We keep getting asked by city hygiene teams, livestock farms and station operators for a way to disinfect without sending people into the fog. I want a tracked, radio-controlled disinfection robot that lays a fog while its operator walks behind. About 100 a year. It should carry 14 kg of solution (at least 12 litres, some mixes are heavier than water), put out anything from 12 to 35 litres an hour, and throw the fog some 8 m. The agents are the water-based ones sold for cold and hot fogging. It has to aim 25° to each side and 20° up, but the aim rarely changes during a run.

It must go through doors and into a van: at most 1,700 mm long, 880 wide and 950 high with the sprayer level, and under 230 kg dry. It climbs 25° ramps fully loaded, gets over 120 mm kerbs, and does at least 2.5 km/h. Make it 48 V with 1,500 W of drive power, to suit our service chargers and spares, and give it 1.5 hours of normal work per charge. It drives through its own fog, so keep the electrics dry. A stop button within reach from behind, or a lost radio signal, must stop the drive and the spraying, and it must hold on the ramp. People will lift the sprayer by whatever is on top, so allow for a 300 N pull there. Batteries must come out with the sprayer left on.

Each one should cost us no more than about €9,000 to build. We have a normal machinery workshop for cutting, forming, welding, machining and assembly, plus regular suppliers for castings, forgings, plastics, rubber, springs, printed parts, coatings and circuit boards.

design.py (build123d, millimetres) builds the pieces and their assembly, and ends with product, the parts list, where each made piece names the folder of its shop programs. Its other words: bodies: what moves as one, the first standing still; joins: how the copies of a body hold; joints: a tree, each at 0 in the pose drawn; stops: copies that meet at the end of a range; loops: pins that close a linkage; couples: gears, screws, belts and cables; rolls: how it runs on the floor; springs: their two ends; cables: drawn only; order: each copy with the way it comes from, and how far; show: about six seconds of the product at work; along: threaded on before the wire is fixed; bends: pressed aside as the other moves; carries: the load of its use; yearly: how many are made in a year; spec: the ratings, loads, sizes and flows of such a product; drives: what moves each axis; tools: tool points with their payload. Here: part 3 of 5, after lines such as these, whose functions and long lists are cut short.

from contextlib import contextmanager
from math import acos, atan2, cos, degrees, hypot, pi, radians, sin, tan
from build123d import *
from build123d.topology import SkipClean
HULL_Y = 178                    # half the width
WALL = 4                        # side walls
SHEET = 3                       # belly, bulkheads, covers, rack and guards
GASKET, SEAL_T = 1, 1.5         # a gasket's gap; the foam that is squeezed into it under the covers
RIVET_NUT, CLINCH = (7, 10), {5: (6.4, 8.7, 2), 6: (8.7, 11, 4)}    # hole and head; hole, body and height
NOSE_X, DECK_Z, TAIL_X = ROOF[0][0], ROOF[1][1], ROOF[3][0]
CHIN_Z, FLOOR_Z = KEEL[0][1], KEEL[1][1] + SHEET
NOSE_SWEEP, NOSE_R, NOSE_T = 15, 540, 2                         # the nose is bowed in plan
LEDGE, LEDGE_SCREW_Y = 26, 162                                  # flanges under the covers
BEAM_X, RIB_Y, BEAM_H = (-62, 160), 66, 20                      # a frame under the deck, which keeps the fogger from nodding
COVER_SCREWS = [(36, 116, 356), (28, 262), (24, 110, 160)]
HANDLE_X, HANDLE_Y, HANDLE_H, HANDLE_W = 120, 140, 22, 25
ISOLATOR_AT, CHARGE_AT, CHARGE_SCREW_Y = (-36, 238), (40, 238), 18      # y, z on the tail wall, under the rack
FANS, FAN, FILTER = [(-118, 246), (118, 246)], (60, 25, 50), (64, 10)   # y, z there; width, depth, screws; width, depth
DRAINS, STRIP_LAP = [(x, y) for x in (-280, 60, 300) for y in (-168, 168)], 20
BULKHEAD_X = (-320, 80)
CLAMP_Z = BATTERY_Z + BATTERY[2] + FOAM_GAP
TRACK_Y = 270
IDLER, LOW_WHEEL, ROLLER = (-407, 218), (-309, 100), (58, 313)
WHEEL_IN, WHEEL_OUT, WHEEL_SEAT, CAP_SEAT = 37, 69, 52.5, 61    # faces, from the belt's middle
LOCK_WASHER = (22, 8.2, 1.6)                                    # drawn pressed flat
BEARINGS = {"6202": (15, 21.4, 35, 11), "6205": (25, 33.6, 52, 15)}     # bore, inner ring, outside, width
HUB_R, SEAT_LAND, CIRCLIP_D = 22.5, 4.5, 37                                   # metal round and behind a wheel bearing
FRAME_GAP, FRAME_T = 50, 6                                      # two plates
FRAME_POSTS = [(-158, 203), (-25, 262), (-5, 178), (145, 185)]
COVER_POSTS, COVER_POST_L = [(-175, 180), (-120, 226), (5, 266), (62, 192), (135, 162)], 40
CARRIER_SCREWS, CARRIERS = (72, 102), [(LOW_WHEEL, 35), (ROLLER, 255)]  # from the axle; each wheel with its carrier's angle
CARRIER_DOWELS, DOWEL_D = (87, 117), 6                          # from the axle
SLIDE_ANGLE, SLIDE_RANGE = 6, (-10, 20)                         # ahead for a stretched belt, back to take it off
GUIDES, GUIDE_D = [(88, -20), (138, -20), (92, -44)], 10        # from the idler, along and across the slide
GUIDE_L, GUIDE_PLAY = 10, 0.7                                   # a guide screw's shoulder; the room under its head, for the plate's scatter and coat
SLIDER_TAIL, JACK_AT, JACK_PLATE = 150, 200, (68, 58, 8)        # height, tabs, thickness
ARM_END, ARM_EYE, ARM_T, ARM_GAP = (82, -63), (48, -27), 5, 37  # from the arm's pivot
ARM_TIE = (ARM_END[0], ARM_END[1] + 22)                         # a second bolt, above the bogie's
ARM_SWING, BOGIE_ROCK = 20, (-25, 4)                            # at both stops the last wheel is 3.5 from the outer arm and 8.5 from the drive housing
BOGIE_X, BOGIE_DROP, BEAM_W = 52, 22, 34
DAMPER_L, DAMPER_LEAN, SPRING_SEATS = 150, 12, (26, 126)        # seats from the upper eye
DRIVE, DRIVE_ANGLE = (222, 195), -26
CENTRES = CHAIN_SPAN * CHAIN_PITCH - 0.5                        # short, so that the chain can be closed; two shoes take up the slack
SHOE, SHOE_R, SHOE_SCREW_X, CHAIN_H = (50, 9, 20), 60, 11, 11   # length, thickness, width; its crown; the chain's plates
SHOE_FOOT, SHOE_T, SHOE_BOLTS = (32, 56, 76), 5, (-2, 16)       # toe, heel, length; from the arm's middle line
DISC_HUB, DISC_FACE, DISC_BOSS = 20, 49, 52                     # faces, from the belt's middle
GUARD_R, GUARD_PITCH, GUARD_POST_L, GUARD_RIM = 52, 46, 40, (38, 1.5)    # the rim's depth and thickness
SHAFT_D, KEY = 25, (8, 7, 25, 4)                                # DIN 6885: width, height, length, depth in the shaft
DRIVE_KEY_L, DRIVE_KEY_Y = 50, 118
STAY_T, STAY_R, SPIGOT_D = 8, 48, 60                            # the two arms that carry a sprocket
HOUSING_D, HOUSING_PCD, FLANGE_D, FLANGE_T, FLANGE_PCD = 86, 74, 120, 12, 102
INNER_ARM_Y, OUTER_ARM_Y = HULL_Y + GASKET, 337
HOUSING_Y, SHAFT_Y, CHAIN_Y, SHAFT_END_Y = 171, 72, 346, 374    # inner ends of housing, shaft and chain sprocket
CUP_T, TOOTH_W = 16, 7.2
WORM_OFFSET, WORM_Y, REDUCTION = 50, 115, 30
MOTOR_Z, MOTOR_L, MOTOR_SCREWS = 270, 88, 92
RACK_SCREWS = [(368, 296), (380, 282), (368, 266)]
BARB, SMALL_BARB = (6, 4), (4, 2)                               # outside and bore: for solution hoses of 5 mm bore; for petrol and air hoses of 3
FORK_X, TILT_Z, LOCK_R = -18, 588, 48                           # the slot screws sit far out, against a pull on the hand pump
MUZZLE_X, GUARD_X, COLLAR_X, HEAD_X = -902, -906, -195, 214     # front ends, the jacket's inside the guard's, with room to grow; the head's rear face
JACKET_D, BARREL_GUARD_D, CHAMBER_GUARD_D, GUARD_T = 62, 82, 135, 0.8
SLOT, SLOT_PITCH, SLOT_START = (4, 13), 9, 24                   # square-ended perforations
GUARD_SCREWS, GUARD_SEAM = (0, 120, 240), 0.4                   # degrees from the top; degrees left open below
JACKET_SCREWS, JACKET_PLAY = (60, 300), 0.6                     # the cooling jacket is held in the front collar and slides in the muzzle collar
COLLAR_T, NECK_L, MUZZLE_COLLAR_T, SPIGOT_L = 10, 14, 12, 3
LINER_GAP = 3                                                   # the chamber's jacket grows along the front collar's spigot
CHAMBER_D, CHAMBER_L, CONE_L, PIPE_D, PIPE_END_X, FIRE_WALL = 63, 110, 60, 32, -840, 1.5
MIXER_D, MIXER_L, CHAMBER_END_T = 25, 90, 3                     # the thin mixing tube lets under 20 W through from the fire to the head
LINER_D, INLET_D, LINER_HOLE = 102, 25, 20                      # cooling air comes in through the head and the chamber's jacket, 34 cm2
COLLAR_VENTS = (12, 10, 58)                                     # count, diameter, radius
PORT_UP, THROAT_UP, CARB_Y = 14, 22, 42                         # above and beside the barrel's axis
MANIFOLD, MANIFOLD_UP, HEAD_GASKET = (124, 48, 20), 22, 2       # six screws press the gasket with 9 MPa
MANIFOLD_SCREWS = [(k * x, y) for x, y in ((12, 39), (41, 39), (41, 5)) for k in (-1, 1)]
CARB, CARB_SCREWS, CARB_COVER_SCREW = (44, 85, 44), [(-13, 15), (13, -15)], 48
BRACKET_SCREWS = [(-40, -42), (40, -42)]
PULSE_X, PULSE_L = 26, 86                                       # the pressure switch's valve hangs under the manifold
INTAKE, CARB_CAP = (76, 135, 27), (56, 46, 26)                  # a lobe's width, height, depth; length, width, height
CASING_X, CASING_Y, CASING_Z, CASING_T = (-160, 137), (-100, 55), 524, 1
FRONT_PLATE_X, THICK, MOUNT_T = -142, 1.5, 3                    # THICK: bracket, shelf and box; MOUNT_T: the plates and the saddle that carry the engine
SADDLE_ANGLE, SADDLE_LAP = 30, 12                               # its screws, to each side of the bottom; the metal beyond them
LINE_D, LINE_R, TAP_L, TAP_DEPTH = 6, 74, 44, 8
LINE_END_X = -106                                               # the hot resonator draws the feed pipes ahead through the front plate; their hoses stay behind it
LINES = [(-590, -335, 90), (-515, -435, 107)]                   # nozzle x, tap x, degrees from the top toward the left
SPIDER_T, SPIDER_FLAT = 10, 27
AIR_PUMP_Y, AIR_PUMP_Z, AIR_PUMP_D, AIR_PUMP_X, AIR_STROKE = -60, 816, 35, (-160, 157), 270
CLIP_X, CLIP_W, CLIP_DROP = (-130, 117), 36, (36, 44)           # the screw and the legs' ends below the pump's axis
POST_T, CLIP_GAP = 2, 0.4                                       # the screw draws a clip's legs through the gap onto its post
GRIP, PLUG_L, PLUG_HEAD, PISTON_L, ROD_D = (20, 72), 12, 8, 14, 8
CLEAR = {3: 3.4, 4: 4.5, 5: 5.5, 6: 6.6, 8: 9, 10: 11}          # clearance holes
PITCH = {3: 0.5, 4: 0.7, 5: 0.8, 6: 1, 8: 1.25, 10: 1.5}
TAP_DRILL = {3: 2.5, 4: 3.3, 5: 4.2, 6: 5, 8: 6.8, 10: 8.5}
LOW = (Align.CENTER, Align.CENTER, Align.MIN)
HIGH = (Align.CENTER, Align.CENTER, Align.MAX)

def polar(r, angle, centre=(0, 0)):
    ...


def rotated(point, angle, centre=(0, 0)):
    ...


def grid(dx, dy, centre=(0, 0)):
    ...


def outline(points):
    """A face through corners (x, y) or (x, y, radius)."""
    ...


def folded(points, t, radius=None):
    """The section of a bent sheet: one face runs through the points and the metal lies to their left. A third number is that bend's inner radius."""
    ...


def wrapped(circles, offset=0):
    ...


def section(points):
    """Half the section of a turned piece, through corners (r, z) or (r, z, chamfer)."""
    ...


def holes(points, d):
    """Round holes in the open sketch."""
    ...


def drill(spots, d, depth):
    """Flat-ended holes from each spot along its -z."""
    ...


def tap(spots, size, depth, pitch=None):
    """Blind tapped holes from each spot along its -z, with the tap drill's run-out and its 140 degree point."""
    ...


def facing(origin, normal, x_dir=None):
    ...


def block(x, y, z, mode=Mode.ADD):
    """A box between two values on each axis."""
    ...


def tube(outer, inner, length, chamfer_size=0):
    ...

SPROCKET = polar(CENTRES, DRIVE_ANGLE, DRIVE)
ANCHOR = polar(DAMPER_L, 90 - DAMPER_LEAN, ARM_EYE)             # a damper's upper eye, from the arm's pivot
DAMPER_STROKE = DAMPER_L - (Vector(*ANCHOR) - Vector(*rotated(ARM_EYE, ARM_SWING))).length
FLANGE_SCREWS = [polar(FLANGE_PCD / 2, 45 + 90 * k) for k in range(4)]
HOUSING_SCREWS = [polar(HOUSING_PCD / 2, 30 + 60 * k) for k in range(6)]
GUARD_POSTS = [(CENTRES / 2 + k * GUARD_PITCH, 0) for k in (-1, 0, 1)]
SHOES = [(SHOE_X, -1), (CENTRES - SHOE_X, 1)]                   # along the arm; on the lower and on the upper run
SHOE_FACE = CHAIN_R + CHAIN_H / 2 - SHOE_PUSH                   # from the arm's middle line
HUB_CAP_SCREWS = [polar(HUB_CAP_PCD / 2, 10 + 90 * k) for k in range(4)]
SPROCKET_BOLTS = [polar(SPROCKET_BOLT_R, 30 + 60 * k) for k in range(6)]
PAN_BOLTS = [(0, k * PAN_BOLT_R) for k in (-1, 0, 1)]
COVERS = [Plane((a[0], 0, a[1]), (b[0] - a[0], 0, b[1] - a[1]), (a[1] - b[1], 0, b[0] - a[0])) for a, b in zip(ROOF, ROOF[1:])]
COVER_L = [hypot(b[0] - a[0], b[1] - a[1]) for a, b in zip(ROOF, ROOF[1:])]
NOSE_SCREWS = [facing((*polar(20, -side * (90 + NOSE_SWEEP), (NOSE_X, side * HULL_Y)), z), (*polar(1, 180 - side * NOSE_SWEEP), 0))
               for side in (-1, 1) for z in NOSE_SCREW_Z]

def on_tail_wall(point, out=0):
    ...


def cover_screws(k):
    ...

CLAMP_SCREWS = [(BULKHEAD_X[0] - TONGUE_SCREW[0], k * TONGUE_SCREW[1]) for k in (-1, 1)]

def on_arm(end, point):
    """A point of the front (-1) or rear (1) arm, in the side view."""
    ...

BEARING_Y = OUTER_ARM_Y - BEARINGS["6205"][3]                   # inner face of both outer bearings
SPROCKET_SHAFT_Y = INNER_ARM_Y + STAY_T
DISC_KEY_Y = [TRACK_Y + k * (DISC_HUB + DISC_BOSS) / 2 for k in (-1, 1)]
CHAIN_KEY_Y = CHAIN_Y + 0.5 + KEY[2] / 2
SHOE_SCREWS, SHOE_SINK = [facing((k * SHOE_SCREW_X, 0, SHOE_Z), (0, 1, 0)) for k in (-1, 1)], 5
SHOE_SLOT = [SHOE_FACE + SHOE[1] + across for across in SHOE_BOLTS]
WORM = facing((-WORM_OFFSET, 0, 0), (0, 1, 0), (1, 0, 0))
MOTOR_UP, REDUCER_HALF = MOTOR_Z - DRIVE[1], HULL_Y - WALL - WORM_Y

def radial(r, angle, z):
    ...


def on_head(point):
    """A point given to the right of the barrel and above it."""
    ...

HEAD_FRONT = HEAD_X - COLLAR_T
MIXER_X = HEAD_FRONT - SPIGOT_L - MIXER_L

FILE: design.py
CHAMBER_X = MIXER_X - CHAMBER_L
BARREL_SCREWS_X = (GUARD_X + MUZZLE_COLLAR_T / 2, COLLAR_X - NECK_L / 2)
CHAMBER_SCREWS_X = (COLLAR_X + COLLAR_T / 2, HEAD_X - COLLAR_T / 2)
SADDLE_SCREWS = [(k * (180 - SADDLE_ANGLE), CHAMBER_SCREWS_X[0]) for k in (-1, 1)]
COOLING_HOLES = [polar(34, 180 + 52 * k) for k in (-1, 0, 1)]
LINER_HOLES = [radial(LINER_D / 2, 60 * k, HEAD_FRONT - LINER_HOLE) for k in range(6)]
COLLAR_HOLES = [Pos(*polar(COLLAR_VENTS[2], 360 / COLLAR_VENTS[0] * (k + 0.5)), COLLAR_X + COLLAR_T) for k in range(COLLAR_VENTS[0])]
NOZZLE_TOP, ORIFICE = LINE_R + 13, 1.2                          # 20 L/h a nozzle at 0.3 bar
NOZZLE_SLOT, NOZZLE_LEAD = (28, 16), 5                          # the hot resonator grows and carries the nozzles ahead, along slots in the guard
NOZZLE_WAIST, JACKET_HOLE = 8, 20                               # where a nozzle passes the cooling jacket, little air slips in


def guard_slots(d, start, end, per_turn, span, keep_off=()):
    """Staggered slots as (angle, z), within a span of degrees, clear of the places (angle, z) in keep_off."""
    slots = [(360 / per_turn * (k + row % 2 / 2), start + SLOT_START + SLOT_PITCH * row)
             for row in range(int((end - start - 2 * SLOT_START) // SLOT_PITCH) + 1) for k in range(-per_turn // 2, per_turn // 2)]
    return [(a, z) for a, z in slots if span[0] <= a <= span[1] and all(abs(z - at) > NOZZLE_SLOT[0] / 2 + 4 or abs(radians(a - angle)) * d / 2 > 20 for angle, at in keep_off)]


NOZZLES = [(angle, x) for x, _, angle in LINES]
NOZZLE_HOLES = [(angle, x - NOZZLE_LEAD) for angle, x in NOZZLES]
BARREL_SLOTS = guard_slots(BARREL_GUARD_D, GUARD_X, COLLAR_X, 12, (-165, 165), NOZZLE_HOLES)
CHAMBER_SLOTS = guard_slots(CHAMBER_GUARD_D, COLLAR_X, HEAD_X, 20, (-135, 45))


def guard(d, start, end, slots, screws_x, openings, opening):
    """A perforated sheet, rolled, with its seam below; openings: the places (angle, z) of its larger holes, whose outline is opening."""
    staves = [GUARD_SEAM / 2 - 180, *sorted({angle for angle, _ in slots}), 180 - GUARD_SEAM / 2]  # one face from each line of slots to the next
    arcs = [Edge.make_three_point_arc(polar(r, a), polar(r, (a + b) / 2), polar(r, b)) for r in (d / 2, d / 2 - GUARD_T) for a, b in zip(staves, staves[1:])]
    seam = [Edge.make_line(polar(d / 2, a), polar(d / 2 - GUARD_T, a)) for a in (staves[0], staves[-1])]
    punches = [radial(d / 2, angle, z) * Box(*SLOT, 6) for angle, z in slots]
    punches += [radial(d / 2, angle, x) * Cylinder(CLEAR[4] / 2, 6) for x in screws_x for angle in GUARD_SCREWS]
    punches += [radial(d / 2, angle, x) * extrude(opening, 4, both=True) for angle, x in openings]
    with SkipClean(), BuildPart() as part:
        extrude(Plane.XY.offset(start) * Face(Wire.combine(arcs + seam)[0]), end - start, dir=(0, 0, 1), clean=False)
        add(punches, clean=False, mode=Mode.SUBTRACT)
    return part.part


def make_barrel_guard():
    return guard(BARREL_GUARD_D, GUARD_X, COLLAR_X, BARREL_SLOTS, BARREL_SCREWS_X, NOZZLE_HOLES, SlotOverall(*NOZZLE_SLOT))


def make_chamber_guard():
    return guard(CHAMBER_GUARD_D, COLLAR_X, HEAD_X, CHAMBER_SLOTS, CHAMBER_SCREWS_X, SADDLE_SCREWS, Circle(CLEAR[5] / 2))


def make_engine_saddle():
    """Reaches from the front plate under the front collar, which is screwed to it."""
    r, start = CHAMBER_GUARD_D / 2, COLLAR_X - 2
    half = [(-r, r * tan(radians(SADDLE_ANGLE / 2))), rotated((-r, SADDLE_LAP), -SADDLE_ANGLE)]
    with BuildPart() as part:
        extrude(Plane.XY.offset(start) * folded([(x, -y) for x, y in half[::-1]] + half, MOUNT_T), FRONT_PLATE_X - start, dir=(0, 0, 1))
        drill([radial(r + MOUNT_T, angle, x) for angle, x in SADDLE_SCREWS], CLEAR[5], MOUNT_T)
    return part.part


def make_engine_head():
    """It stands off from the fire, in the stream of cooling air."""
    rim, liner, step = CHAMBER_GUARD_D / 2 - GUARD_T - 0.05, LINER_D / 2 - 1.5, HEAD_FRONT - SPIGOT_L
    with BuildPart() as part:
        revolve(section([(0, step), (liner, step, 0.5), (liner, HEAD_FRONT), (rim, HEAD_FRONT, 0.5), (rim, HEAD_X, 0.5), (0, HEAD_X)]), Axis.Z)
        drill([Pos(PORT_UP, 0, HEAD_X)], MIXER_D - 2 * FIRE_WALL, HEAD_X - step)
        drill([Pos(*hole, HEAD_X) for hole in COOLING_HOLES], INLET_D, HEAD_X - step)
        for size, screws in ((5, MANIFOLD_SCREWS), (6, BRACKET_SCREWS)):
            drill([Pos(*on_head(screw), HEAD_X) for screw in screws], size, HEAD_X - step)
        tap([radial(rim, angle, CHAMBER_SCREWS_X[1]) for angle in GUARD_SCREWS], 4, 9)
    return part.part


def make_mixing_tube():
    return tube(MIXER_D, MIXER_D - 2 * FIRE_WALL, MIXER_L)


def make_chamber_end():
    with BuildPart() as part:
        with BuildSketch():
            Circle(CHAMBER_D / 2)
            holes([(PORT_UP, 0)], MIXER_D + 0.2)
        extrude(amount=CHAMBER_END_T)
    return part.part


def make_chamber():
    return tube(CHAMBER_D, CHAMBER_D - 2 * FIRE_WALL, CHAMBER_L)


def make_cone():
    with BuildPart() as part:
        revolve(section([(PIPE_D / 2 - FIRE_WALL, 0), (PIPE_D / 2, 0), (PIPE_D / 2, 6), (CHAMBER_D / 2, CONE_L - 6), (CHAMBER_D / 2, CONE_L),
                         (CHAMBER_D / 2 - FIRE_WALL, CONE_L), (CHAMBER_D / 2 - FIRE_WALL, CONE_L - 5.5), (PIPE_D / 2 - FIRE_WALL, 6.5)]), Axis.Z)
    return part.part


def make_resonator():
    with BuildPart() as part:
        extrude(Plane.XY.offset(PIPE_END_X) * ring(PIPE_D, PIPE_D - 2 * FIRE_WALL), CHAMBER_X - CONE_L - PIPE_END_X)
        drill([radial(PIPE_D / 2, angle, x) for angle, x in NOZZLES], 5, 4)
    return part.part


def make_cooling_jacket():
    with BuildPart() as part:
        extrude(Plane.XY.offset(MUZZLE_X) * ring(JACKET_D, JACKET_D - 2), COLLAR_X + COLLAR_T - MUZZLE_X)
        drill([radial(JACKET_D / 2, angle, x) for angle, x in NOZZLE_HOLES], JACKET_HOLE, 6)
    return part.part


def make_chamber_jacket():
    start = COLLAR_X + COLLAR_T + LINER_GAP
    with BuildPart() as part:
        extrude(Plane.XY.offset(start) * ring(LINER_D, LINER_D - 2), HEAD_FRONT - start)
        drill(LINER_HOLES, LINER_HOLE, 6)
    return part.part


def make_spider_blank():
    with BuildPart() as part:
        with BuildSketch():
            Circle(PIPE_D / 2 + 5)
            with PolarLocations(0, 3):
                Rectangle(JACKET_D, 12, align=(Align.MIN, Align.CENTER))
            Circle(JACKET_D / 2 - 1.3, mode=Mode.INTERSECT)
            with Locations((SPIDER_FLAT, 0)):
                Rectangle(5, 20, align=(Align.MIN, Align.CENTER), mode=Mode.SUBTRACT)
            holes([(0, 0)], PIPE_D + 0.2)
        extrude(amount=SPIDER_T / 2, both=True)
    return part.part


def make_spider():
    with BuildPart() as part:
        add(make_spider_blank())
        drill([radial(SPIDER_FLAT, 0, 0)], 6, 14)
        drill([radial(JACKET_D / 2, 120, 0)], 4, 16)
    return part.part


def make_front_collar():
    rim, neck_r, liner = CHAMBER_GUARD_D / 2 - GUARD_T - 0.05, BARREL_GUARD_D / 2 - GUARD_T - 0.05, LINER_D / 2 - 1.5
    back, bore = COLLAR_X + COLLAR_T, JACKET_D / 2 + 0.1
    with BuildPart() as part:
        revolve(section([(bore, COLLAR_X - NECK_L, 0.5), (neck_r, COLLAR_X - NECK_L, 0.5), (neck_r, COLLAR_X), (rim, COLLAR_X, 0.5), (rim, back, 0.5), (liner, back),
                         (liner, back + LINER_GAP + SPIGOT_L, 0.5), (bore, back + LINER_GAP + SPIGOT_L, 2.5)]), Axis.Z)
        drill([radial(neck_r, angle, BARREL_SCREWS_X[1]) for angle in (*GUARD_SCREWS, *JACKET_SCREWS)], 4, 10)
        tap([radial(rim, angle, CHAMBER_SCREWS_X[0]) for angle in GUARD_SCREWS], 4, 9)
        tap([radial(rim, angle, x) for angle, x in SADDLE_SCREWS], 5, 11)
        drill(COLLAR_HOLES, COLLAR_VENTS[1], COLLAR_T)
    return part.part


def make_muzzle_collar():
    rim, bore, end = BARREL_GUARD_D / 2 - GUARD_T - 0.05, (JACKET_D + JACKET_PLAY) / 2, GUARD_X + MUZZLE_COLLAR_T
    with BuildPart() as part:
        revolve(section([(bore, GUARD_X, 0.5), (rim, GUARD_X, 0.5), (rim, end, 0.5), (bore, end, 0.5)]), Axis.Z)
        drill([radial(rim, angle, BARREL_SCREWS_X[0]) for angle in GUARD_SCREWS], 4, 10)
    return part.part


# The manifold and what it carries: x to the robot's right, y up from the barrel's axis, z back
CHANNEL, PLUG_SINK = (2 * CARB_Y + 16, 16, 12), 18
PLUG_AT = facing((0, MANIFOLD_UP + MANIFOLD[1] / 2, MANIFOLD[2] / 2), (0, 1, 0))    # 12 from the head: a 16 mm plug socket goes on
PULSE_AT = facing((PULSE_X, MANIFOLD_UP - MANIFOLD[1] / 2, MANIFOLD[2] / 2), (0, -1, 0))
CARB_PLACES = [(k * CARB_Y, THROAT_UP) for k in (-1, 1)]
CARB_TOP = CARB[1] - CARB[0] / 2


def make_manifold():
    with BuildPart() as part:
        with BuildSketch():
            with Locations((0, MANIFOLD_UP)):
                RectangleRounded(*MANIFOLD[:2], 5)
        extrude(amount=MANIFOLD[2])
        with BuildSketch():
            with Locations((0, THROAT_UP)):
                SlotOverall(*CHANNEL[:2])
        extrude(amount=CHANNEL[2], mode=Mode.SUBTRACT)
        drill([Pos(*place, MANIFOLD[2]) for place in CARB_PLACES], 14, MANIFOLD[2])
        drill([Pos(*screw, MANIFOLD[2]) for screw in MANIFOLD_SCREWS], CLEAR[5], MANIFOLD[2])
        drill([Pos(*screw, MANIFOLD[2]) for screw in MANIFOLD_SCREWS], 9, 6)
        tap([Pos(x + dx, y + dy, MANIFOLD[2]) for x, y in CARB_PLACES for dx, dy in CARB_SCREWS], 4, 9)
        tap([PLUG_AT], 10, PLUG_SINK, pitch=1)  # M10 x 1 spark plug
        tap([PULSE_AT], 8, PLUG_SINK, pitch=1)
    return part.part


def make_manifold_gasket():
    with BuildPart() as part:
        with BuildSketch():
            with Locations((0, MANIFOLD_UP)):
                RectangleRounded(*MANIFOLD[:2], 5)
            with Locations((0, THROAT_UP)):
                SlotOverall(*CHANNEL[:2], mode=Mode.SUBTRACT)
            holes([(0, PORT_UP)], MIXER_D - 2 * FIRE_WALL)
            holes(MANIFOLD_SCREWS, CLEAR[5])
        extrude(amount=HEAD_GASKET)
    return part.part


def make_carburettor_gasket():
    with BuildPart() as part:
        with BuildSketch():
            RectangleRounded(CARB[0], CARB[0], 5)
            holes([(0, 0)], 14)
            holes(CARB_SCREWS, CLEAR[4])
        extrude(amount=-GASKET)
    return part.part


def make_spark_plug():
    with BuildPart() as part:
        extrude(hexagon(16), 9)
        revolve(section([(0, -19), (1, -19), (1, -13), (5, -13), (5, 30), (3, 32), (3, 40), (0, 40)]), Axis.Z)
    return part.part


def make_pulse_valve():
    """Passes the peaks of the engine's pulses into its chamber, which holds 0.2 bar, and leaks them back when the engine stops."""
    barb = SMALL_BARB[0] / 2
    with BuildPart() as part:
        extrude(hexagon(12), 6)
        revolve(section([(0, -8), (4, -8, 0.5), (4, 6), (4.5, 6), (4.5, 34), (8, 34, 1), (8, PULSE_L - 10, 2), (barb, PULSE_L - 10), (barb, PULSE_L), (0, PULSE_L)]), Axis.Z)
    return part.part


def make_carburettor():
    width, height, length = CARB
    with BuildPart() as part:
        with BuildSketch():
            RectangleRounded(width, width, 5)
        extrude(amount=length)
        block((-width / 2 + 6, width / 2 - 6), (0, CARB_TOP - 26), (6, length - 6))
        block((-width / 2 + 2, width / 2 - 2), (CARB_TOP - 26, CARB_TOP), (2, length))  # diaphragm chamber
        drill([Pos(0, 0, length)], 14, length)
        drill([Pos(*screw, length) for screw in CARB_SCREWS], CLEAR[4], length)
        drill([Pos(0, CARB_COVER_SCREW, length), facing((0, CARB_TOP, length / 2), (0, 1, 0))], 4, 12)
    return part.part


def intake_outline(inset):
    half, top, foot = INTAKE[0] / 2 - inset, THROAT_UP + CARB_TOP + 6 - inset, THROAT_UP + CARB_TOP + 6 - INTAKE[1] + inset
    right = [(CARB_Y - 8, foot, 14), (CARB_Y + half, foot + 22, 14), (CARB_Y + half, top, 22 - inset), (CARB_Y - half, top, 22 - inset), (CARB_Y - half, 36 - inset, 3)]
    return outline(right + [(-x, y, r) for x, y, r in right[::-1]])


def make_intake_cover():
    depth, wall = INTAKE[2], 2.5
    bosses = [(x, y + CARB_COVER_SCREW) for x, y in CARB_PLACES]
    with BuildPart() as part:
        extrude(intake_outline(0), depth)
        chamfer(part.edges().group_by(Axis.Z)[-1], 2.5)
        extrude(intake_outline(wall), depth - wall, mode=Mode.SUBTRACT)
        with Locations(*bosses):
            Cylinder(7, depth - 1, align=LOW)
        drill([Pos(*boss, depth) for boss in bosses], 9, depth - 4)
        drill([Pos(*boss, depth) for boss in bosses], CLEAR[4], depth)
        with BuildSketch(Plane.XY.offset(depth)):
            for k in (-1, 1):
                with Locations(*[(k * (CARB_Y - 4), -14 + 13 * row) for row in range(4)]):
                    SlotOverall(36, 4, k * 25)  # air inlets
        extrude(amount=-wall, mode=Mode.SUBTRACT)
    return part.part


def make_carburettor_cap():
    length, width, height = CARB_CAP
    with BuildPart() as part:
        with BuildSketch(Plane.XY.offset(2)):
            RectangleRounded(length, width, 6)
        extrude(amount=height)
        fillet(part.edges().group_by(Axis.Z)[-1], 3)
        with BuildSketch(Plane.XY.offset(2)):
            RectangleRounded(length - 5, width - 5, 3.5)
        extrude(amount=height - 2.5, mode=Mode.SUBTRACT)
        with Locations((6, 0)):
            Cylinder(7, height, align=LOW)
        drill([Pos(6, 0, height + 2)], 9, height - 2)
        drill([Pos(6, 0, height + 2)], CLEAR[4], height + 2)
    return part.part


def make_nozzle():
    """Along its own axis, measured from the barrel's."""
    top, floor, waist, jet, socket, point = NOZZLE_TOP, SPIDER_FLAT + 1.5, NOZZLE_WAIST / 2, ORIFICE / 2, LINE_D / 2 + 0.05, tan(radians(20))
    with BuildPart() as part:
        revolve(section([(1.25, 14), (2.3, 14, 0.5), (2.3, 18), (3, 18.7), (3, SPIDER_FLAT - 2), (2.3, SPIDER_FLAT - 2), (2.3, SPIDER_FLAT), (waist, SPIDER_FLAT, 0.2),
                         (waist, JACKET_D / 2 + 2), (6, JACKET_D / 2 + 4),
                         (6, top, 0.5), (3, top), (3, top - 10), (2.5, top - 10), (2.5, floor), (jet, floor - (2.5 - jet) * point), (jet, 23 + (1.25 - jet) * point), (1.25, 23)]), Axis.Z)
        with Locations(facing((6, 0, LINE_R), (1, 0, 0))):
            add(Solid.revolve(section([(0, 0), (socket, 0), (socket, -4), (0, -4 - socket * tan(radians(31)))]), 360, Axis.Z), mode=Mode.SUBTRACT)
    return part.part


def line_lengths(k):
    """The pipes ahead of a tap and behind it."""
    nozzle, middle, _ = LINES[k]
    return middle - TAP_L / 2 + TAP_DEPTH - nozzle - 2, LINE_END_X - (middle + TAP_L / 2 - TAP_DEPTH)


def make_upper_injector_pipe():
    return tube(LINE_D, LINE_D - 2, line_lengths(0)[0])


def make_upper_feed_pipe():
    return tube(LINE_D, LINE_D - 2, line_lengths(0)[1])


def make_lower_injector_pipe():
    return tube(LINE_D, LINE_D - 2, line_lengths(1)[0])


def make_lower_feed_pipe():
    return tube(LINE_D, LINE_D - 2, line_lengths(1)[1])


def make_tap():
    with BuildPart() as part:
        extrude(hexagon(13), TAP_L / 2, both=True)
        with Locations(Rot(0, 90, 0)):
            Cylinder(6, 11, align=LOW)
        Cylinder(2, TAP_L, mode=Mode.SUBTRACT)
        drill([Pos(0, 0, TAP_L / 2), Rot(180, 0, 0) * Pos(0, 0, TAP_L / 2)], LINE_D, TAP_DEPTH)
        drill([facing((11, 0, 0), (1, 0, 0))], 6, 11)
        with Locations(Rot(0, 90, 0)):
            Cylinder(4.5, 8, mode=Mode.SUBTRACT)
    return part.part


def make_tap_lever():
    with BuildPart() as part:
        with Locations(Rot(0, 90, 0)):
            Cylinder(4.47, 7.9)
            Cylinder(2.97, 12, align=LOW)
        with BuildSketch(Plane.YZ.offset(11.2)):
            add(wrapped([(0, 0, 5), (0, -58, 7.5)]))
        extrude(amount=4)
        Cylinder(2, 10, mode=Mode.SUBTRACT)
    return part.part


# ================================================================ hand air pump (z runs back along it)
PUMP_BORE, PLUG_SEAT = AIR_PUMP_D - 2, AIR_PUMP_D - 1.6
PUMP_L = AIR_PUMP_X[1] - AIR_PUMP_X[0]
PISTON_X = AIR_PUMP_X[0] + PLUG_L + AIR_STROKE
PISTON_GROOVE = (28, 5, 9)      # for a 3 mm O-ring
JAM_NUT, ROD_THREAD = 4, 22     # a thin nut locks the grip, another the piston
GRIP_X = AIR_PUMP_X[0] - PLUG_HEAD - JAM_NUT
ROD_X = GRIP_X - 12
GUIDE_SCREWS, INLET_AT = (-130, 130), polar(12, 150)    # degrees from the top; the inlet valve in the pump's end
ROD_L = PISTON_X + PISTON_L + JAM_NUT + 2 - ROD_X


def make_pump_barrel():
    end = [(AIR_PUMP_D / 2, 0), (PLUG_SEAT / 2, 0, 0.3), (PLUG_SEAT / 2, PLUG_L + 0.5), (PUMP_BORE / 2, PLUG_L + 1.5)]
    with BuildPart() as part:
        revolve(section(end + [(r, PUMP_L - z, *more) for r, z, *more in end[::-1]]), Axis.Z)
        drill([radial(AIR_PUMP_D / 2, angle, PLUG_L / 2) for angle in GUIDE_SCREWS], CLEAR[3], 3)
    return part.part


def pump_plug(bore):
    with BuildPart() as part:
        revolve(section([(bore / 2, -PLUG_L), (PLUG_SEAT / 2 - 0.04, -PLUG_L, 0.8), (PLUG_SEAT / 2 - 0.04, 0), (19, 0), (19, PLUG_HEAD, 2), (bore / 2, PLUG_HEAD)]), Axis.Z)
    return part.part


def make_rod_guide():
    with BuildPart() as part:  # the gap round the rod vents the room behind the piston
        add(pump_plug(ROD_D + 0.5))
        tap([radial(PLUG_SEAT / 2 - 0.04, angle, -PLUG_L / 2) for angle in GUIDE_SCREWS], 3, 7)
    return part.part


def make_pump_end():
    with BuildPart() as part:
        add(pump_plug(10))
        drill([Pos(*INLET_AT, PLUG_HEAD)], TAP_DRILL[5], PLUG_HEAD + PLUG_L)
        drill([Pos(*INLET_AT, PLUG_HEAD)], 5, 10)
    return part.part


def make_piston():
    r, (root, start, end) = PUMP_BORE / 2 - 0.2, PISTON_GROOVE
    with BuildPart() as part:
        revolve(section([(ROD_D / 2, 0), (r, 0, 0.5), (r, start), (root / 2, start), (root / 2, end), (r, end), (r, PISTON_L, 0.5), (ROD_D / 2, PISTON_L)]), Axis.Z)
    return part.part


def make_piston_ring():
    with BuildPart() as part:
        Torus(15.5, 1.5)
    return part.part


def make_pump_rod():
    with BuildPart() as part:
        Cylinder(ROD_D / 2, ROD_L, align=LOW)
    return part.part


def make_pump_grip():
    with BuildPart() as part:
        revolve(section([(0, -GRIP[1]), (GRIP[0] / 2, -GRIP[1], 2), (GRIP[0] / 2, 0, 1), (0, 0)]), Axis.Z)
        tap([Pos()], 8, 15)
    return part.part


def make_check_valve():
    with BuildPart() as part:
        extrude(hexagon(14), 10)
        Cylinder(5, 8, align=HIGH)
        Cylinder(SMALL_BARB[0] / 2, 18, align=LOW)
        drill([Pos(0, 0, 18)], SMALL_BARB[1], 26)
    return part.part


def make_inlet_valve():
    with BuildPart() as part:
        revolve(section([(1.25, -8), (2.5, -8, 0.5), (2.5, 0), (3.7, 0), (3.7, 3, 0.5), (1.25, 3)]), Axis.Z)
    return part.part


def make_pump_clip():
    r, leg = AIR_PUMP_D / 2, POST_T / 2 + CLIP_GAP
    half = [(leg, -CLIP_DROP[1]), (leg, leg - r / cos(radians(45)), CASING_T), (r, -r * tan(radians(22.5)), r), (r, r, r)]
    with BuildPart() as part:
        extrude(Plane.YZ.offset(-CLIP_W / 2) * folded([(-p[0], *p[1:]) for p in half] + half[::-1], CASING_T), CLIP_W, dir=(1, 0, 0))
        drill([facing((0, 4, -CLIP_DROP[0]), (0, 1, 0))], CLEAR[4], 8)
    return part.part


# ================================================================ standard parts
HEADS = {"ISO7380": {3: (5.7, 1.65), 4: (7.6, 2.2), 5: (9.5, 2.75), 6: (10.5, 3.3), 8: (14, 4.4), 10: (17.5, 5.5)},
         "ISO4762": {4: (7, 4), 5: (8.5, 5), 6: (10, 6), 8: (13, 8)}, "ISO4017": {6: (10, 4), 8: (13, 5.3), 10: (16, 6.4)}}
SCREW_NAMES = {"ISO7380": "Button screw", "ISO4762": "Cap screw", "ISO4017": "Hex bolt"}


def hexagon(across):
    return outline([polar(across / 2 / cos(pi / 6), 60 * k) for k in range(6)])


def ring(outer, inner):
    return Face(Wire.make_circle(outer / 2), [Wire.make_circle(inner / 2)])


def make_screw(standard, size, length):
    head, height = HEADS[standard][size]
    shank = [(0, -length), (size / 2, -length, 0.5), (size / 2, 0)]
    with BuildPart() as part:
        if standard == "ISO4017":
            revolve(section([*shank, (0, 0)]), Axis.Z)
            extrude(hexagon(head), height)
        else:
            crown = [(head / 2, height, size / 10)] if standard == "ISO4762" else [(head / 2, height / 6), (head * 0.4, height * 0.62), (head * 0.22, height)]
            revolve(section([*shank, (head / 2, 0), *crown, (0, height)]), Axis.Z)
            extrude(Plane.XY.offset(height) * hexagon(size * (0.75 if standard == "ISO4762" else 0.6)), -height * 0.55, mode=Mode.SUBTRACT)
    return part.part


def make_nut(size, across, height, insert=0):
    with BuildPart() as part:
        extrude(hexagon(across), height)
        Cylinder(across * 0.46, height + insert, align=LOW)
        drill([Pos(0, 0, height + insert)], size, height + insert)
    return part.part


def make_clinch_nut(size):
    shank, body, height = CLINCH[size]
    with BuildPart() as part:
        revolve(section([(size / 2, -0.9), (shank / 2, -0.9), (shank / 2, 0), (body / 2, 0), (body / 2, height), (size / 2, height)]), Axis.Z)
    return part.part


def make_rivet_nut():
    r, head = (d / 2 for d in RIVET_NUT)
    with BuildPart() as part:
        revolve(section([(0, -18), (r, -18, 0.5), (r, 0), (head, 0), (head, GASKET), (2.8, GASKET), (2.8, -5), (2.5, -5), (2.5, -16), (0, -16)]), Axis.Z)
    return part.part


def make_hex_spacer(size, across, length, stud=0):
    """Tapped at both ends, or with a stud below."""
    with BuildPart() as part:
        extrude(hexagon(across), length)
        drill([Pos(0, 0, length)], size, min(2.5 * size, length - 2))
        if stud:
            Cylinder(size / 2, stud, align=HIGH)
        else:
            drill([Rot(180, 0, 0)], size, 2.5 * size)
    return part.part


def make_pin(d, length):
    with BuildPart() as part:
        revolve(section([(0, 0), (d / 2, 0, d / 10), (d / 2, length, d / 10), (0, length)]), Axis.Z)
    return part.part


def make_set_screw():
    with BuildPart() as part:
        revolve(section([(0, -8), (2, -8, 0.5), (2, 0), (0, 0)]), Axis.Z)
        extrude(hexagon(2), -2.5, mode=Mode.SUBTRACT)
    return part.part


def make_inner_ring(number):
    bore, middle, _, width = BEARINGS[number]
    return tube(middle, bore, width)


def make_outer_ring(number):
    _, middle, outside, width = BEARINGS[number]
    return tube(outside, middle + 0.1, width, 0.3)


# ================================================================ layout, in the order of assembly
# Screws that have no lock nut or lock washer take thread locker; those on the engine take anti-seize paste. All bearings are sealed (2RS).
places, fasteners, bodies, joins, joints, couples, loops, stops, springs, drives, bends = {}, {}, {"hull": []}, [], [], [], [], [], [], [], []
benches = [[]]  # the steps of the product, then of each group that is being built aside
UP, DOWN, AHEAD, BACK = (0, 0, 1), (0, 0, -1), (-1, 0, 0), (1, 0, 0)
SIDES = {"left": -1, "right": 1}
SIDE_VIEW = Plane.XZ.location
FLIP = Rot(180, 0, 0)


def listed(vector):
    return [round(v, 5) + 0.0 for v in Vector(vector)]


def axis_of(spot, sign=1):
    return listed(Plane(spot).z_dir * sign)


def place(name, spot, body):
    places.setdefault(name, []).append(spot)
    bodies.setdefault(body, []).append(copy := f"{name}-{len(places[name])}")
    return copy

def step(copies, way=None, travel=60, **how):
    benches[-1].append({"put": copies, **({"from": listed(way), "travel": travel} if way and benches[-1] else {}), **how})


def fit(name, spots, body="hull", way=1, travel=60, **how):
    """Puts copies in place. way: 1 or -1 along each copy's own z, a vector, or None with a path."""
    batches = {}
    for spot in spots if isinstance(spots, list) else [spots]:
        batches.setdefault(tuple(axis_of(spot, way)) if way in (1, -1) else way, []).append(place(name, spot, body))
    for direction, copies in batches.items():
        step(copies, direction, travel, **how)
    copies = [copy for batch in batches.values() for copy in batch]
    return copies if isinstance(spots, list) else copies[0]


def fit_unit(parts, way=None, travel=60, **how):
    """Puts the parts (name, spot, body) of one bought unit in together."""
    copies = [place(*part) for part in parts]
    step(copies, way, travel, **how)
    return copies


def screw(standard, size, length, spots, body="hull", **how):
    name = f"{SCREW_NAMES[standard]} M{size}x{length}"
    fasteners[name] = f"{standard} M{size}x{length}"
    return fit(name, spots, body, travel=length + 10, **how)


def bolt(size, length, spots, grip, body="hull", reach=10):
    """Button screws through pieces so thick, each with a lock nut behind."""
    screw("ISO7380", size, length, spots, body)
    fit(f"Lock nut M{size}", [spot * FLIP * Pos(0, 0, grip) for spot in spots], body, travel=length - grip + reach)


def clinch(size, sheet, spots, body="hull"):
    """Clinch nuts, pressed into a sheet; each stands on its spot."""
    join("press", sheet, *fit(f"Clinch nut M{size}", spots, body, travel=20))


@contextmanager
def group(name, way=None, travel=100, **how):
    """What is fitted inside is built aside, and then put in as one."""
    benches.append([])
    yield
    steps = benches.pop()
    benches[-1].append({"group": name, "steps": steps})
    first = all("group" in s for s in benches[-1])
    benches[-1].append({"put": ["@" + name], **({"from": listed(way), "travel": travel} if way and not first else {}), **how})


def join(how, first, *others):
    joins.extend([first, other, how] for other in others)


def joint(name, on, spot, kind="hinge", sign=1, **more):
    """A joint on the z axis of a spot; it moves the body of its own name."""
    joints.append({"name": name, "type": kind, "on": on, "moves": name, "at": listed(spot.position), "axis": axis_of(spot, sign), **more})


def bearing(number, spot, seat, fixed, turning, way=1):
    """A bearing that stands on a spot, its outer ring pressed into the copy named."""
    _, outer = fit_unit([(f"Inner ring {number}", spot, turning), (f"Outer ring {number}", spot, fixed)], axis_of(spot, way), 120)
    join("press", outer, seat)


# ---------------------------------------------------------------- hull
belly = fit("Belly", Location())
with group("front bulkhead", UP, 200):
    bulkheads = [fit("Bulkhead", facing((BULKHEAD_X[0], 0, FLOOR_Z), AHEAD, (0, -1, 0)))]
    clinch(6, bulkheads[0], [Pos(*hole, CLAMP_Z - SHEET) * FLIP for hole in CLAMP_SCREWS])
bulkheads.append(fit("Rear bulkhead", facing((BULKHEAD_X[1], 0, FLOOR_Z), BACK, (0, 1, 0)), way=UP, travel=200))
for label, s in SIDES.items():
    with group(f"{label} wall", (0, s, 0)):
        wall = fit(f"{label.title()} hull side", Pos(0, s * HULL_Y) * SIDE_VIEW)
        clinch(6, wall, [facing((x, s * (HULL_Y - WALL), z), (0, -s, 0)) for x, z in RACK_SCREWS])
        ledge_holes = [cover.location * Pos(at, s * LEDGE_SCREW_Y, -SHEET - GASKET) for cover, screws in zip(COVERS, COVER_SCREWS) for at in screws]
        join("crimp", wall, *fit("Rivet nut", ledge_holes, travel=30))  # their heads are the covers' stops; drawn without the bulge
    join("weld", wall, belly, *bulkheads)  # MIG fillets
join("weld", belly, *bulkheads)
for s in SIDES.values():
    feet = [facing((x, s * HULL_Y, z), (0, s, 0)) for x, z in FRAME_POSTS]
    fit("Frame post", feet)
    screw("ISO7380", 10, 20, [foot * Pos(0, 0, -WALL) * FLIP for foot in feet], way=None, path=[[0, -s * 50, 0], [0, 0, 260]])
fit("Nose plate", Location(), way=AHEAD)
screw("ISO7380", 5, 16, NOSE_SCREWS)
for spot in NOSE_SCREWS:
    behind = spot * FLIP * Pos(0, 0, NOSE_T + WALL)
    fit("Lock nut M5", behind, way=None, path=[axis_of(behind, 20), [0, -spot.position.Y / 2, 0], [0, 0, 200]])
charge = on_tail_wall(CHARGE_AT)
fit("Charge socket", charge)
bolt(4, 12, [charge * Pos(k * CHARGE_SCREW_Y, 0, SHEET) for k in (-1, 1)], 2 * SHEET, reach=40)
fit("Isolator knob", on_tail_wall(ISOLATOR_AT))
fit("Isolator", on_tail_wall(ISOLATOR_AT, -SHEET), way=-1)
fit("Fan", [on_tail_wall(fan, -SHEET) * FLIP for fan in FANS])
fit("Fan filter", [on_tail_wall(fan) for fan in FANS])
bolt(4, 45, [on_tail_wall(hole, FILTER[1]) for fan in FANS for hole in grid(FAN[2], FAN[2], fan)], FILTER[1] + SHEET + FAN[1])


# ---------------------------------------------------------------- drives
def gearmotor(label, s):
    shaft, rotor = f"{label} drive", f"{label} rotor"
    case = Pos(DRIVE[0], s * WORM_Y, DRIVE[1]) * SIDE_VIEW
    top = case * WORM * Pos(0, 0, MOTOR_UP)
    join("glue", fit("Reducer pad", Pos(DRIVE[0] - 20, s * WORM_Y, FLOOR_Z), way=None, path=[[0, -s * 24, 0], [0, 0, 320]]), belly)  # contact adhesive
    with group(f"{label} gearmotor", path=[[0, -s * 24, 0], [0, 0, 320]]):
        _, wheel, worm = fit_unit([(f"{label.title()} reducer", case, "hull"), ("Worm wheel", case * Rot(0, 0, DRIVE_ANGLE), shaft), ("Worm", case * WORM, rotor)])
        *motor, _ = fit_unit([("Motor", top, "hull"), ("Motor rotor", top, rotor), ("Brake", top * Pos(0, 0, MOTOR_L), "hull")], UP)
        screw("ISO4762", 6, 16, [top * Pos(*hole, 8) for hole in grid(MOTOR_SCREWS, MOTOR_SCREWS)])
    joint(shaft, "hull", case)
    joint(rotor, "hull", top)
    couples.append({"follows": rotor, "drive": shaft, "ratio": REDUCTION, "between": [worm, wheel], "unit": True})
    # 2.39 N m x 30 x 0.77; 30 degrees of slope ask 51 N m empty and 55 full, a turn on the spot 45
    drives.append({"joint": shaft, "by": motor, "rated": 55, "peak": 135, "speed": 600, "brake": True})


def key_spot(shaft, y):
    return shaft * facing((SHAFT_D / 2 - KEY[3], 0, y), (1, 0, 0), (0, 0, 1))


def locked_screw(standard, spot, body):
    """An M8 screw in the end of a shaft, on a lock washer."""
    fit("Lock washer", spot, body)
    screw(standard, 8, 16, spot * Pos(0, 0, LOCK_WASHER[2]), body)


def end_screw(spot, body):
    fit("End washer", spot, body)
    locked_screw("ISO7380", spot * Pos(0, 0, SHEET), body)


def sprocket_arm(name, spot, face, turning):
    """An arm with its bearing cup; face lies on its side toward the sprocket and points away from it."""
    fit(name, spot)
    cup = fit("Bearing cup", face, way=-1)
    screw("ISO7380", 6, 20, [face * Pos(*hole, STAY_T) for hole in HOUSING_SCREWS])
    bearing("6205", face * Pos(0, 0, -BEARINGS["6205"][3]), cup, "hull", turning, -1)


def final_drive(label, s):
    shaft, wheel, out = f"{label} drive", f"{label} sprocket", (0, s, 0)
    along = (cos(radians(DRIVE_ANGLE)), 0, sin(radians(DRIVE_ANGLE)))
    front = facing((DRIVE[0], 0, DRIVE[1]), out, along)
    rear = front * Pos(CENTRES, 0)
    flat = lambda y: facing((DRIVE[0], s * y, DRIVE[1]), (0, -1, 0), along)
    middle = rear * Pos(0, 0, TRACK_Y)
    with group(f"{label} final drive", out, 150):
        housing = fit("Drive housing", front)
        spindle = fit("Drive shaft", front, shaft, travel=300)
        bearing("6205", front * Pos(0, 0, HOUSING_Y), housing, "hull", shaft, -1)
        join("snap", fit("Shaft clip", front * Pos(0, 0, HOUSING_Y), shaft, -1, 110), spindle)
        bearing("6205", front * Pos(0, 0, BEARING_Y), housing, "hull", shaft)
        join("press", fit("Lip seal", front * Pos(0, 0, OUTER_ARM_Y + 1)), housing)
        fit("Seal sleeve", front * Pos(0, 0, OUTER_ARM_Y), shaft)
        fit("Drive key", key_spot(front, DRIVE_KEY_Y), shaft)
        with group(f"{label} inner arm", (0, -s, 0), 150):
            sprocket_arm("Inner arm", flat(INNER_ARM_Y + STAY_T / 2), rear * Pos(0, 0, SPROCKET_SHAFT_Y) * FLIP, wheel)
        fit("Housing gasket", front * Pos(0, 0, HULL_Y), way=-1, travel=120)
        with group(f"{label} sprocket shaft", out):
            fit("Sprocket shaft", rear, wheel)
            fit("Key", [key_spot(rear, y) for y in DISC_KEY_Y], wheel)
            with group(f"{label} sprocket wheel", out, 160):
                teeth = fit("Toothed wheel", middle, wheel)
                fit("Hub spacer", middle * Pos(0, 0, -DISC_HUB), wheel, travel=80)
                fit("Sprocket disc", [middle, middle * FLIP], wheel)
                screw("ISO4762", 8, 100, [middle * face * Pos(*bolt, DISC_FACE) for face in (Pos(), FLIP) for bolt in SPROCKET_BOLTS[::2]], wheel)
            fit("Shaft sleeve", rear * Pos(0, 0, SPROCKET_SHAFT_Y + BEARINGS["6205"][3]), wheel, -1)
        end_screw(rear * Pos(0, 0, SPROCKET_SHAFT_Y) * FLIP, wheel)
    screw("ISO4762", 8, 40, [front * Pos(*hole, INNER_ARM_Y + STAY_T + FLANGE_T) for hole in FLANGE_SCREWS])
    with group(f"{label} outer arm", out):
        sprocket_arm("Outer arm", flat(OUTER_ARM_Y + STAY_T / 2), rear * Pos(0, 0, OUTER_ARM_Y), wheel)
    screw("ISO7380", 6, 20, [front * Pos(*hole, OUTER_ARM_Y + STAY_T) for hole in HOUSING_SCREWS])
    fit("Seal sleeve", rear * Pos(0, 0, OUTER_ARM_Y), wheel)
    toothed = []
    for spot, body in ((front, shaft), (rear, wheel)):
        fit("Key", key_spot(spot, CHAIN_KEY_Y), body, travel=20)
        toothed.append(fit("Chain sprocket", spot * Pos(0, 0, CHAIN_Y), body))
        end_screw(spot * Pos(0, 0, SHAFT_END_Y), body)
    for k, (x, run) in enumerate(SHOES):  # each shoe is pushed onto its run and clamped; either run may be the one that pulls
        heel = flat(OUTER_ARM_Y + STAY_T) * Pos(x, run * (SHOE_FACE + SHOE[1])) * Rot(0, 0, 90 + 90 * run) * Rot(0, 90 + 90 * s, 0)
        with group(f"{label} chain shoe {k + 1}", out):
            fit("Shoe bracket", heel)
            fit("Chain shoe", heel, way=tuple(listed(Plane(heel).y_dir)), travel=30)
            screw("ISO7380", 4, 8, [heel * spot * Pos(0, 0, SHOE[1] - SHOE_SINK) for spot in SHOE_SCREWS])
        fit("Washer M8", [heel * Pos(0, y, SHOE_T) for y in SHOE_SLOT])
        screw("ISO4017", 8, 16, [heel * Pos(0, y, SHOE_T + 1.6) for y in SHOE_SLOT])
    chain = fit("Chain", flat(SHAFT_END_Y - TOOTH_W / 2), way=None, in_place="wound")  # laid on and closed by its connecting link
    guard_y = OUTER_ARM_Y + STAY_T + GUARD_POST_L
    fit("Guard post", [front * Pos(*post, OUTER_ARM_Y + STAY_T) for post in GUARD_POSTS])
    with group(f"{label} chain guard", out):
        join("weld", fit("Chain guard", flat(guard_y + SHEET / 2)), fit("Guard rim", flat(guard_y - GUARD_RIM[0] / 2), way=(0, -s, 0)))
    screw("ISO7380", 6, 12, [front * Pos(*post, guard_y + SHEET) for post in GUARD_POSTS])
    joint(wheel, "hull", Pos(SPROCKET[0], s * TRACK_Y, SPROCKET[1]) * SIDE_VIEW)
    couples.append({"follows": wheel, "drive": shaft, "between": toothed[::-1], "belt": chain})
    return teeth


# ---------------------------------------------------------------- track frames
def axle_set(spot, width, seat, fixed, turning):
    land = width / 2 - SEAT_LAND
    bearing("6202", spot * Pos(0, 0, -land), seat, fixed, turning)
    fit("Axle" if width == FRAME_GAP else "Bogie axle", spot, turning, travel=120)
    bearing("6202", spot * Pos(0, 0, land - BEARINGS["6202"][3]), seat, fixed, turning)
    join("snap", fit("Circlip", spot * Pos(0, 0, land), fixed), seat)
    joint(turning, fixed, Pos(spot.position) * SIDE_VIEW)


def mount_wheel(name, spot, body, way):
    """A wheel clamped on one end of its axle, toward -y or +y; gives the copy that runs on the belt."""
    face = spot if axis_of(spot)[1] * way > 0 else spot * FLIP
    if name == "Road wheel":
        with group(f"{body} rim {(way + 3) // 2}", axis_of(face)):
            rim, tread = fit(name, face, body), fit("Tyre", face, body)
            join("glue", tread, rim)
    else:
        tread = fit(name, face, body)
    locked_screw("ISO4017", face * Pos(0, 0, WHEEL_SEAT), body)
    if name != "Road wheel":
        fit("Hub cap", face * Pos(0, 0, CAP_SEAT), body)
        screw("ISO7380", 4, 10, [face * Pos(*hole, CAP_SEAT + SHEET) for hole in HUB_CAP_SCREWS], body)
    return tread


def pivot_bolts(spots, half, length, body):
    bolt(8, length, [spot * Pos(0, 0, half) for spot in spots], 2 * half, body)


def suspension(label, middle, end, side):
    """A swing arm with its bogie and damper; gives the places of its wheels and of its two frame bolts."""
    name = f"{label} {'front' if end < 0 else 'rear'}"
    arm, bogie, damper, rod = (f"{name} {part}" for part in ("arm", "bogie", "damper", "damper rod"))
    pivot = middle * Pos(*on_arm(end, (0, 0))) * Rot(0, 90 - 90 * end, 0)
    rocker, tie, eye, anchor = (pivot * Pos(*point) for point in (ARM_END, ARM_TIE, ARM_EYE, ANCHOR))
    strut = anchor * facing((0, 0, 0), (*polar(1, 270 - DAMPER_LEAN), 0), (*polar(1, -DAMPER_LEAN), 0))
    axles = {f"{name} wheel {k + 1}": rocker * Pos(x, -BOGIE_DROP) for k, x in enumerate((-BOGIE_X, BOGIE_X))}
    cheek = (ARM_GAP + ARM_T) / 2
    with group(f"{name} suspension", side):
        with group(f"{name} beam"):
            beam = fit("Bogie beam", rocker, bogie)
            for body, spot in axles.items():
                axle_set(spot, BEAM_W, beam, bogie, body)
            join("press", beam, *fit("Flanged bush", [rocker * face * Pos(0, 0, BEAM_W / 2) for face in (Pos(), FLIP)], bogie))
            dowel = fit("Stop dowel", rocker * Pos(0, -BOGIE_DROP, -22.5), bogie)
            join("press", dowel, beam)
        fit("Arm sleeve", rocker * Pos(0, 0, -ARM_GAP / 2), arm)
        plates = []
        for face, k in ((FLIP, -1), (Pos(), 1)):
            with group(f"{name} arm plate {len(plates) + 1}", axis_of(pivot, k)):
                plates.append(fit("Arm plate", pivot * Pos(0, 0, k * cheek), arm))
                join("press", fit("Flanged bush", pivot * face * Pos(0, 0, cheek + ARM_T / 2), arm), plates[-1])
            if k < 0:
                fit("Arm sleeve", [spot * Pos(0, 0, -ARM_GAP / 2) for spot in (tie, eye)], arm)
                case, ram, coil = fit_unit([("Damper body", strut, damper), ("Damper rod", strut, rod), ("Spring", strut * Pos(0, 0, SPRING_SEATS[0]), damper)], axis_of(pivot))
        pivot_bolts([rocker, tie, eye], ARM_GAP / 2 + ARM_T, 60, arm)
        fit("Frame sleeve", [spot * Pos(0, 0, -FRAME_GAP / 2) for spot in (pivot, anchor)])
    joint(arm, "hull", pivot, range=[0, ARM_SWING])
    joint(bogie, arm, rocker, range=list(BOGIE_ROCK), after={arm: ARM_SWING / 2})
    joint(damper, "hull", anchor, range=[-6, 6])
    joint(rod, damper, strut, "slide", -1, range=[0, round(DAMPER_STROKE, 2)])
    loops.append({"between": [rod, arm], "at": listed(eye.position), "axis": axis_of(eye)})
    springs.append({"copy": coil, **{way: [body, listed((strut * Pos(0, 0, z)).position)] for way, body, z in zip(("from", "to"), (damper, rod), SPRING_SEATS)}})
    stops.append({"joint": arm, "at": ARM_SWING, "between": [ram, case]})
    stops.extend({"joint": bogie, "at": angle, "between": [dowel, plates[0]]} for angle in BOGIE_ROCK)
    return axles, [middle * Pos(*on_arm(end, point)) for point in ((0, 0), ANCHOR)]


def tensioner(label, slide, side):
    slider, jack = f"{label} tensioner", f"{label} jack screw"
    line = slide * facing((0, 0, 0), (1, 0, 0), (0, 0, 1))
    with group(f"{label} idler slide", side):
        plate = fit("Jack plate", line * Pos(0, 0, JACK_AT))
        spindle = screw("ISO4017", 10, 80, line * Pos(0, 0, JACK_AT + JACK_PLATE[2]), jack)
        # The nuts carry the belt's thrust; tightened against the plate and each other, they lock the setting. Spanners reach them and the head through the frame's window
        lock, _ = (fit("Thin nut M10", line * Pos(0, 0, JACK_AT - 5 * k), jack, -1, 90) for k in (1, 2))
        with group(f"{label} idler carrier", axis_of(line, -1)):
            carrier = fit("Idler slider", slide, slider)
            axle_set(slide, FRAME_GAP, carrier, slider, f"{label} idler")
    joint(slider, "hull", line, "slide", range=list(SLIDE_RANGE))
    joint(jack, "hull", line * Pos(0, 0, JACK_AT), sign=-1, range=[360 * end / PITCH[10] for end in SLIDE_RANGE], holds_by=[lock, plate])
    couples.append({"follows": slider, "drive": jack, "ratio": PITCH[10] / 360, "between": [carrier, spindle]})


def track_unit(label, s, teeth):
    middle, side, out = Pos(0, s * TRACK_Y) * SIDE_VIEW, (0, -1, 0), (0, s, 0)
    outside = lambda point, u: facing((point[0], s * (TRACK_Y + u), point[1]), out)
    slide, face = middle * Pos(*IDLER) * Rot(0, 0, SLIDE_ANGLE), FRAME_GAP / 2 + FRAME_T
    carriers = {f"{label} {name}": middle * Pos(*wheel) * Rot(0, 0, angle) for name, (wheel, angle) in zip(("low wheel", "roller"), CARRIERS)}
    wheels, bolts = {}, []
    with group(f"{label} track frame", out, 180):
        fit("Frame plate", middle * Pos(0, 0, FRAME_T / 2 - face))
        fit("Frame spacer", [middle * Pos(*post) for post in FRAME_POSTS])
        tensioner(label, slide, side)
        for body, spot in carriers.items():
            with group(f"{body} carrier", side):
                carrier = fit("Wheel carrier", spot)
                axle_set(spot, FRAME_GAP, carrier, "hull", body)
                join("press", carrier, *fit("Carrier dowel", [spot * Pos(x, 0, -FRAME_GAP / 2 - 5) for x in CARRIER_DOWELS], travel=70))
        for end in (-1, 1):
            axles, pivots = suspension(label, middle, end, side)
            wheels |= {body: ("Road wheel", spot) for body, spot in axles.items()}
            bolts += pivots
        fit("Frame plate", middle * Pos(0, 0, face - FRAME_T / 2))
        pivot_bolts(bolts, face, 75, "hull")
        screw("ISO7380", 8, 20, [spot * turn * Pos(x, 0, face) for spot in carriers.values() for turn in (Pos(), FLIP) for x in CARRIER_SCREWS])
        fit("Guide screw", [slide * Pos(*guide) * turn * Pos(0, 0, face + GUIDE_PLAY) for turn in (Pos(), FLIP) for guide in GUIDES], f"{label} tensioner")
        for name, (body, spot) in zip(("Large wheel", "Large wheel", "Top roller"), [(f"{label} idler", slide), *carriers.items()]):
            wheels[body] = name, spot
        treads = {body: [mount_wheel(name, spot, body, -s)] for body, (name, spot) in wheels.items()}
    fit("Washer M10", [outside(post, face) for post in FRAME_POSTS])
    screw("ISO4017", 10, 80, [outside(post, face + 2) for post in FRAME_POSTS])
    # With the idler drawn back and no outer wheel on, the endless belt is hooked over the sprocket and swung onto the inner wheels
    belt = fit("Track belt", middle, way=None, in_place="wound")
    for body, (name, spot) in wheels.items():
        treads[body].append(mount_wheel(name, spot, body, s))
    bends.extend([belt, wheel] for wheel in treads[f"{label} idler"])
    fit("Cover post", [outside(post, face) for post in COVER_POSTS])
    fit("Side cover", Pos(0, s * (face + COVER_POST_L + SHEET / 2)) * middle, way=out)
    screw("ISO7380", 6, 12, [outside(post, face + COVER_POST_L + SHEET) for post in COVER_POSTS])
    couples.extend({"follows": body, "drive": f"{label} sprocket", "between": [copies[0], teeth], "belt": belt} for body, copies in treads.items())


for label, s in SIDES.items():
    gearmotor(label, s)
for label, s in SIDES.items():
    track_unit(label, s, final_drive(label, s))


# ---------------------------------------------------------------- deck
def on_tail(point, z=0):
    return COVERS[2].location * Pos(*point, z)


@contextmanager
def covered(k, name, path):
    """A cover on its gaskets: what is fitted inside is built on it, and then it is screwed down."""
    top = COVERS[k].location
    fit(f"{name.split()[0]} gasket", [top * turn * Pos(0, LEDGE_SCREW_Y, lift * (SHEET + GASKET / 2)) for turn, lift in ((Pos(), -1), (FLIP, 1))],
        way=tuple(axis_of(top)), travel=20)
    with group(name.lower(), path=path):
        yield fit(name, top)
    screw("ISO7380", 5, 16, [top * Pos(*hole) for hole in cover_screws(k)])


with covered(1, "Deck", [[0, 0, 100]]) as deck:
    strips = [fit(f"{end} seam strip", Location(), way=DOWN) for end in ("Front", "Rear")]
    beams = fit("Deck beam", [facing((x, 0, DECK_Z - SHEET), BACK, (0, 1, 0)) for x in BEAM_X], way=DOWN)
    ribs = fit("Deck rib", [Pos(sum(BEAM_X) / 2, s * RIB_Y, DECK_Z - SHEET) * SIDE_VIEW for s in (-1, 1)], way=DOWN)
    join("weld", deck, *strips, *beams, *ribs, fit("Pan disc", Pos(FORK_X, 0, DECK_Z)))  # MIG stitches
    for rib in ribs:
        join("weld", rib, *beams)
    for strip, k, at in zip(strips, (0, 2), (COVER_L[0] - STRIP_LAP / 2 + 1, STRIP_LAP / 2 + 1)):
        join("glue", fit("Seam seal", COVERS[k].location * Pos(at, 0, -SHEET - GASKET), way=None, path=[listed(COVERS[k].x_dir * 30 * (k - 1))]), strip)
    pan_bolts = screw("ISO4017", 8, 30, [Pos(FORK_X + x, y, DECK_Z - SHEET) * FLIP for x, y in PAN_BOLTS])
    fit("Deck handle", Pos(HANDLE_X, 0, DECK_Z))
    bolt(6, 16, [Pos(HANDLE_X, s * (HANDLE_Y - 12), DECK_Z + SHEET) for s in (-1, 1)], 2 * SHEET)
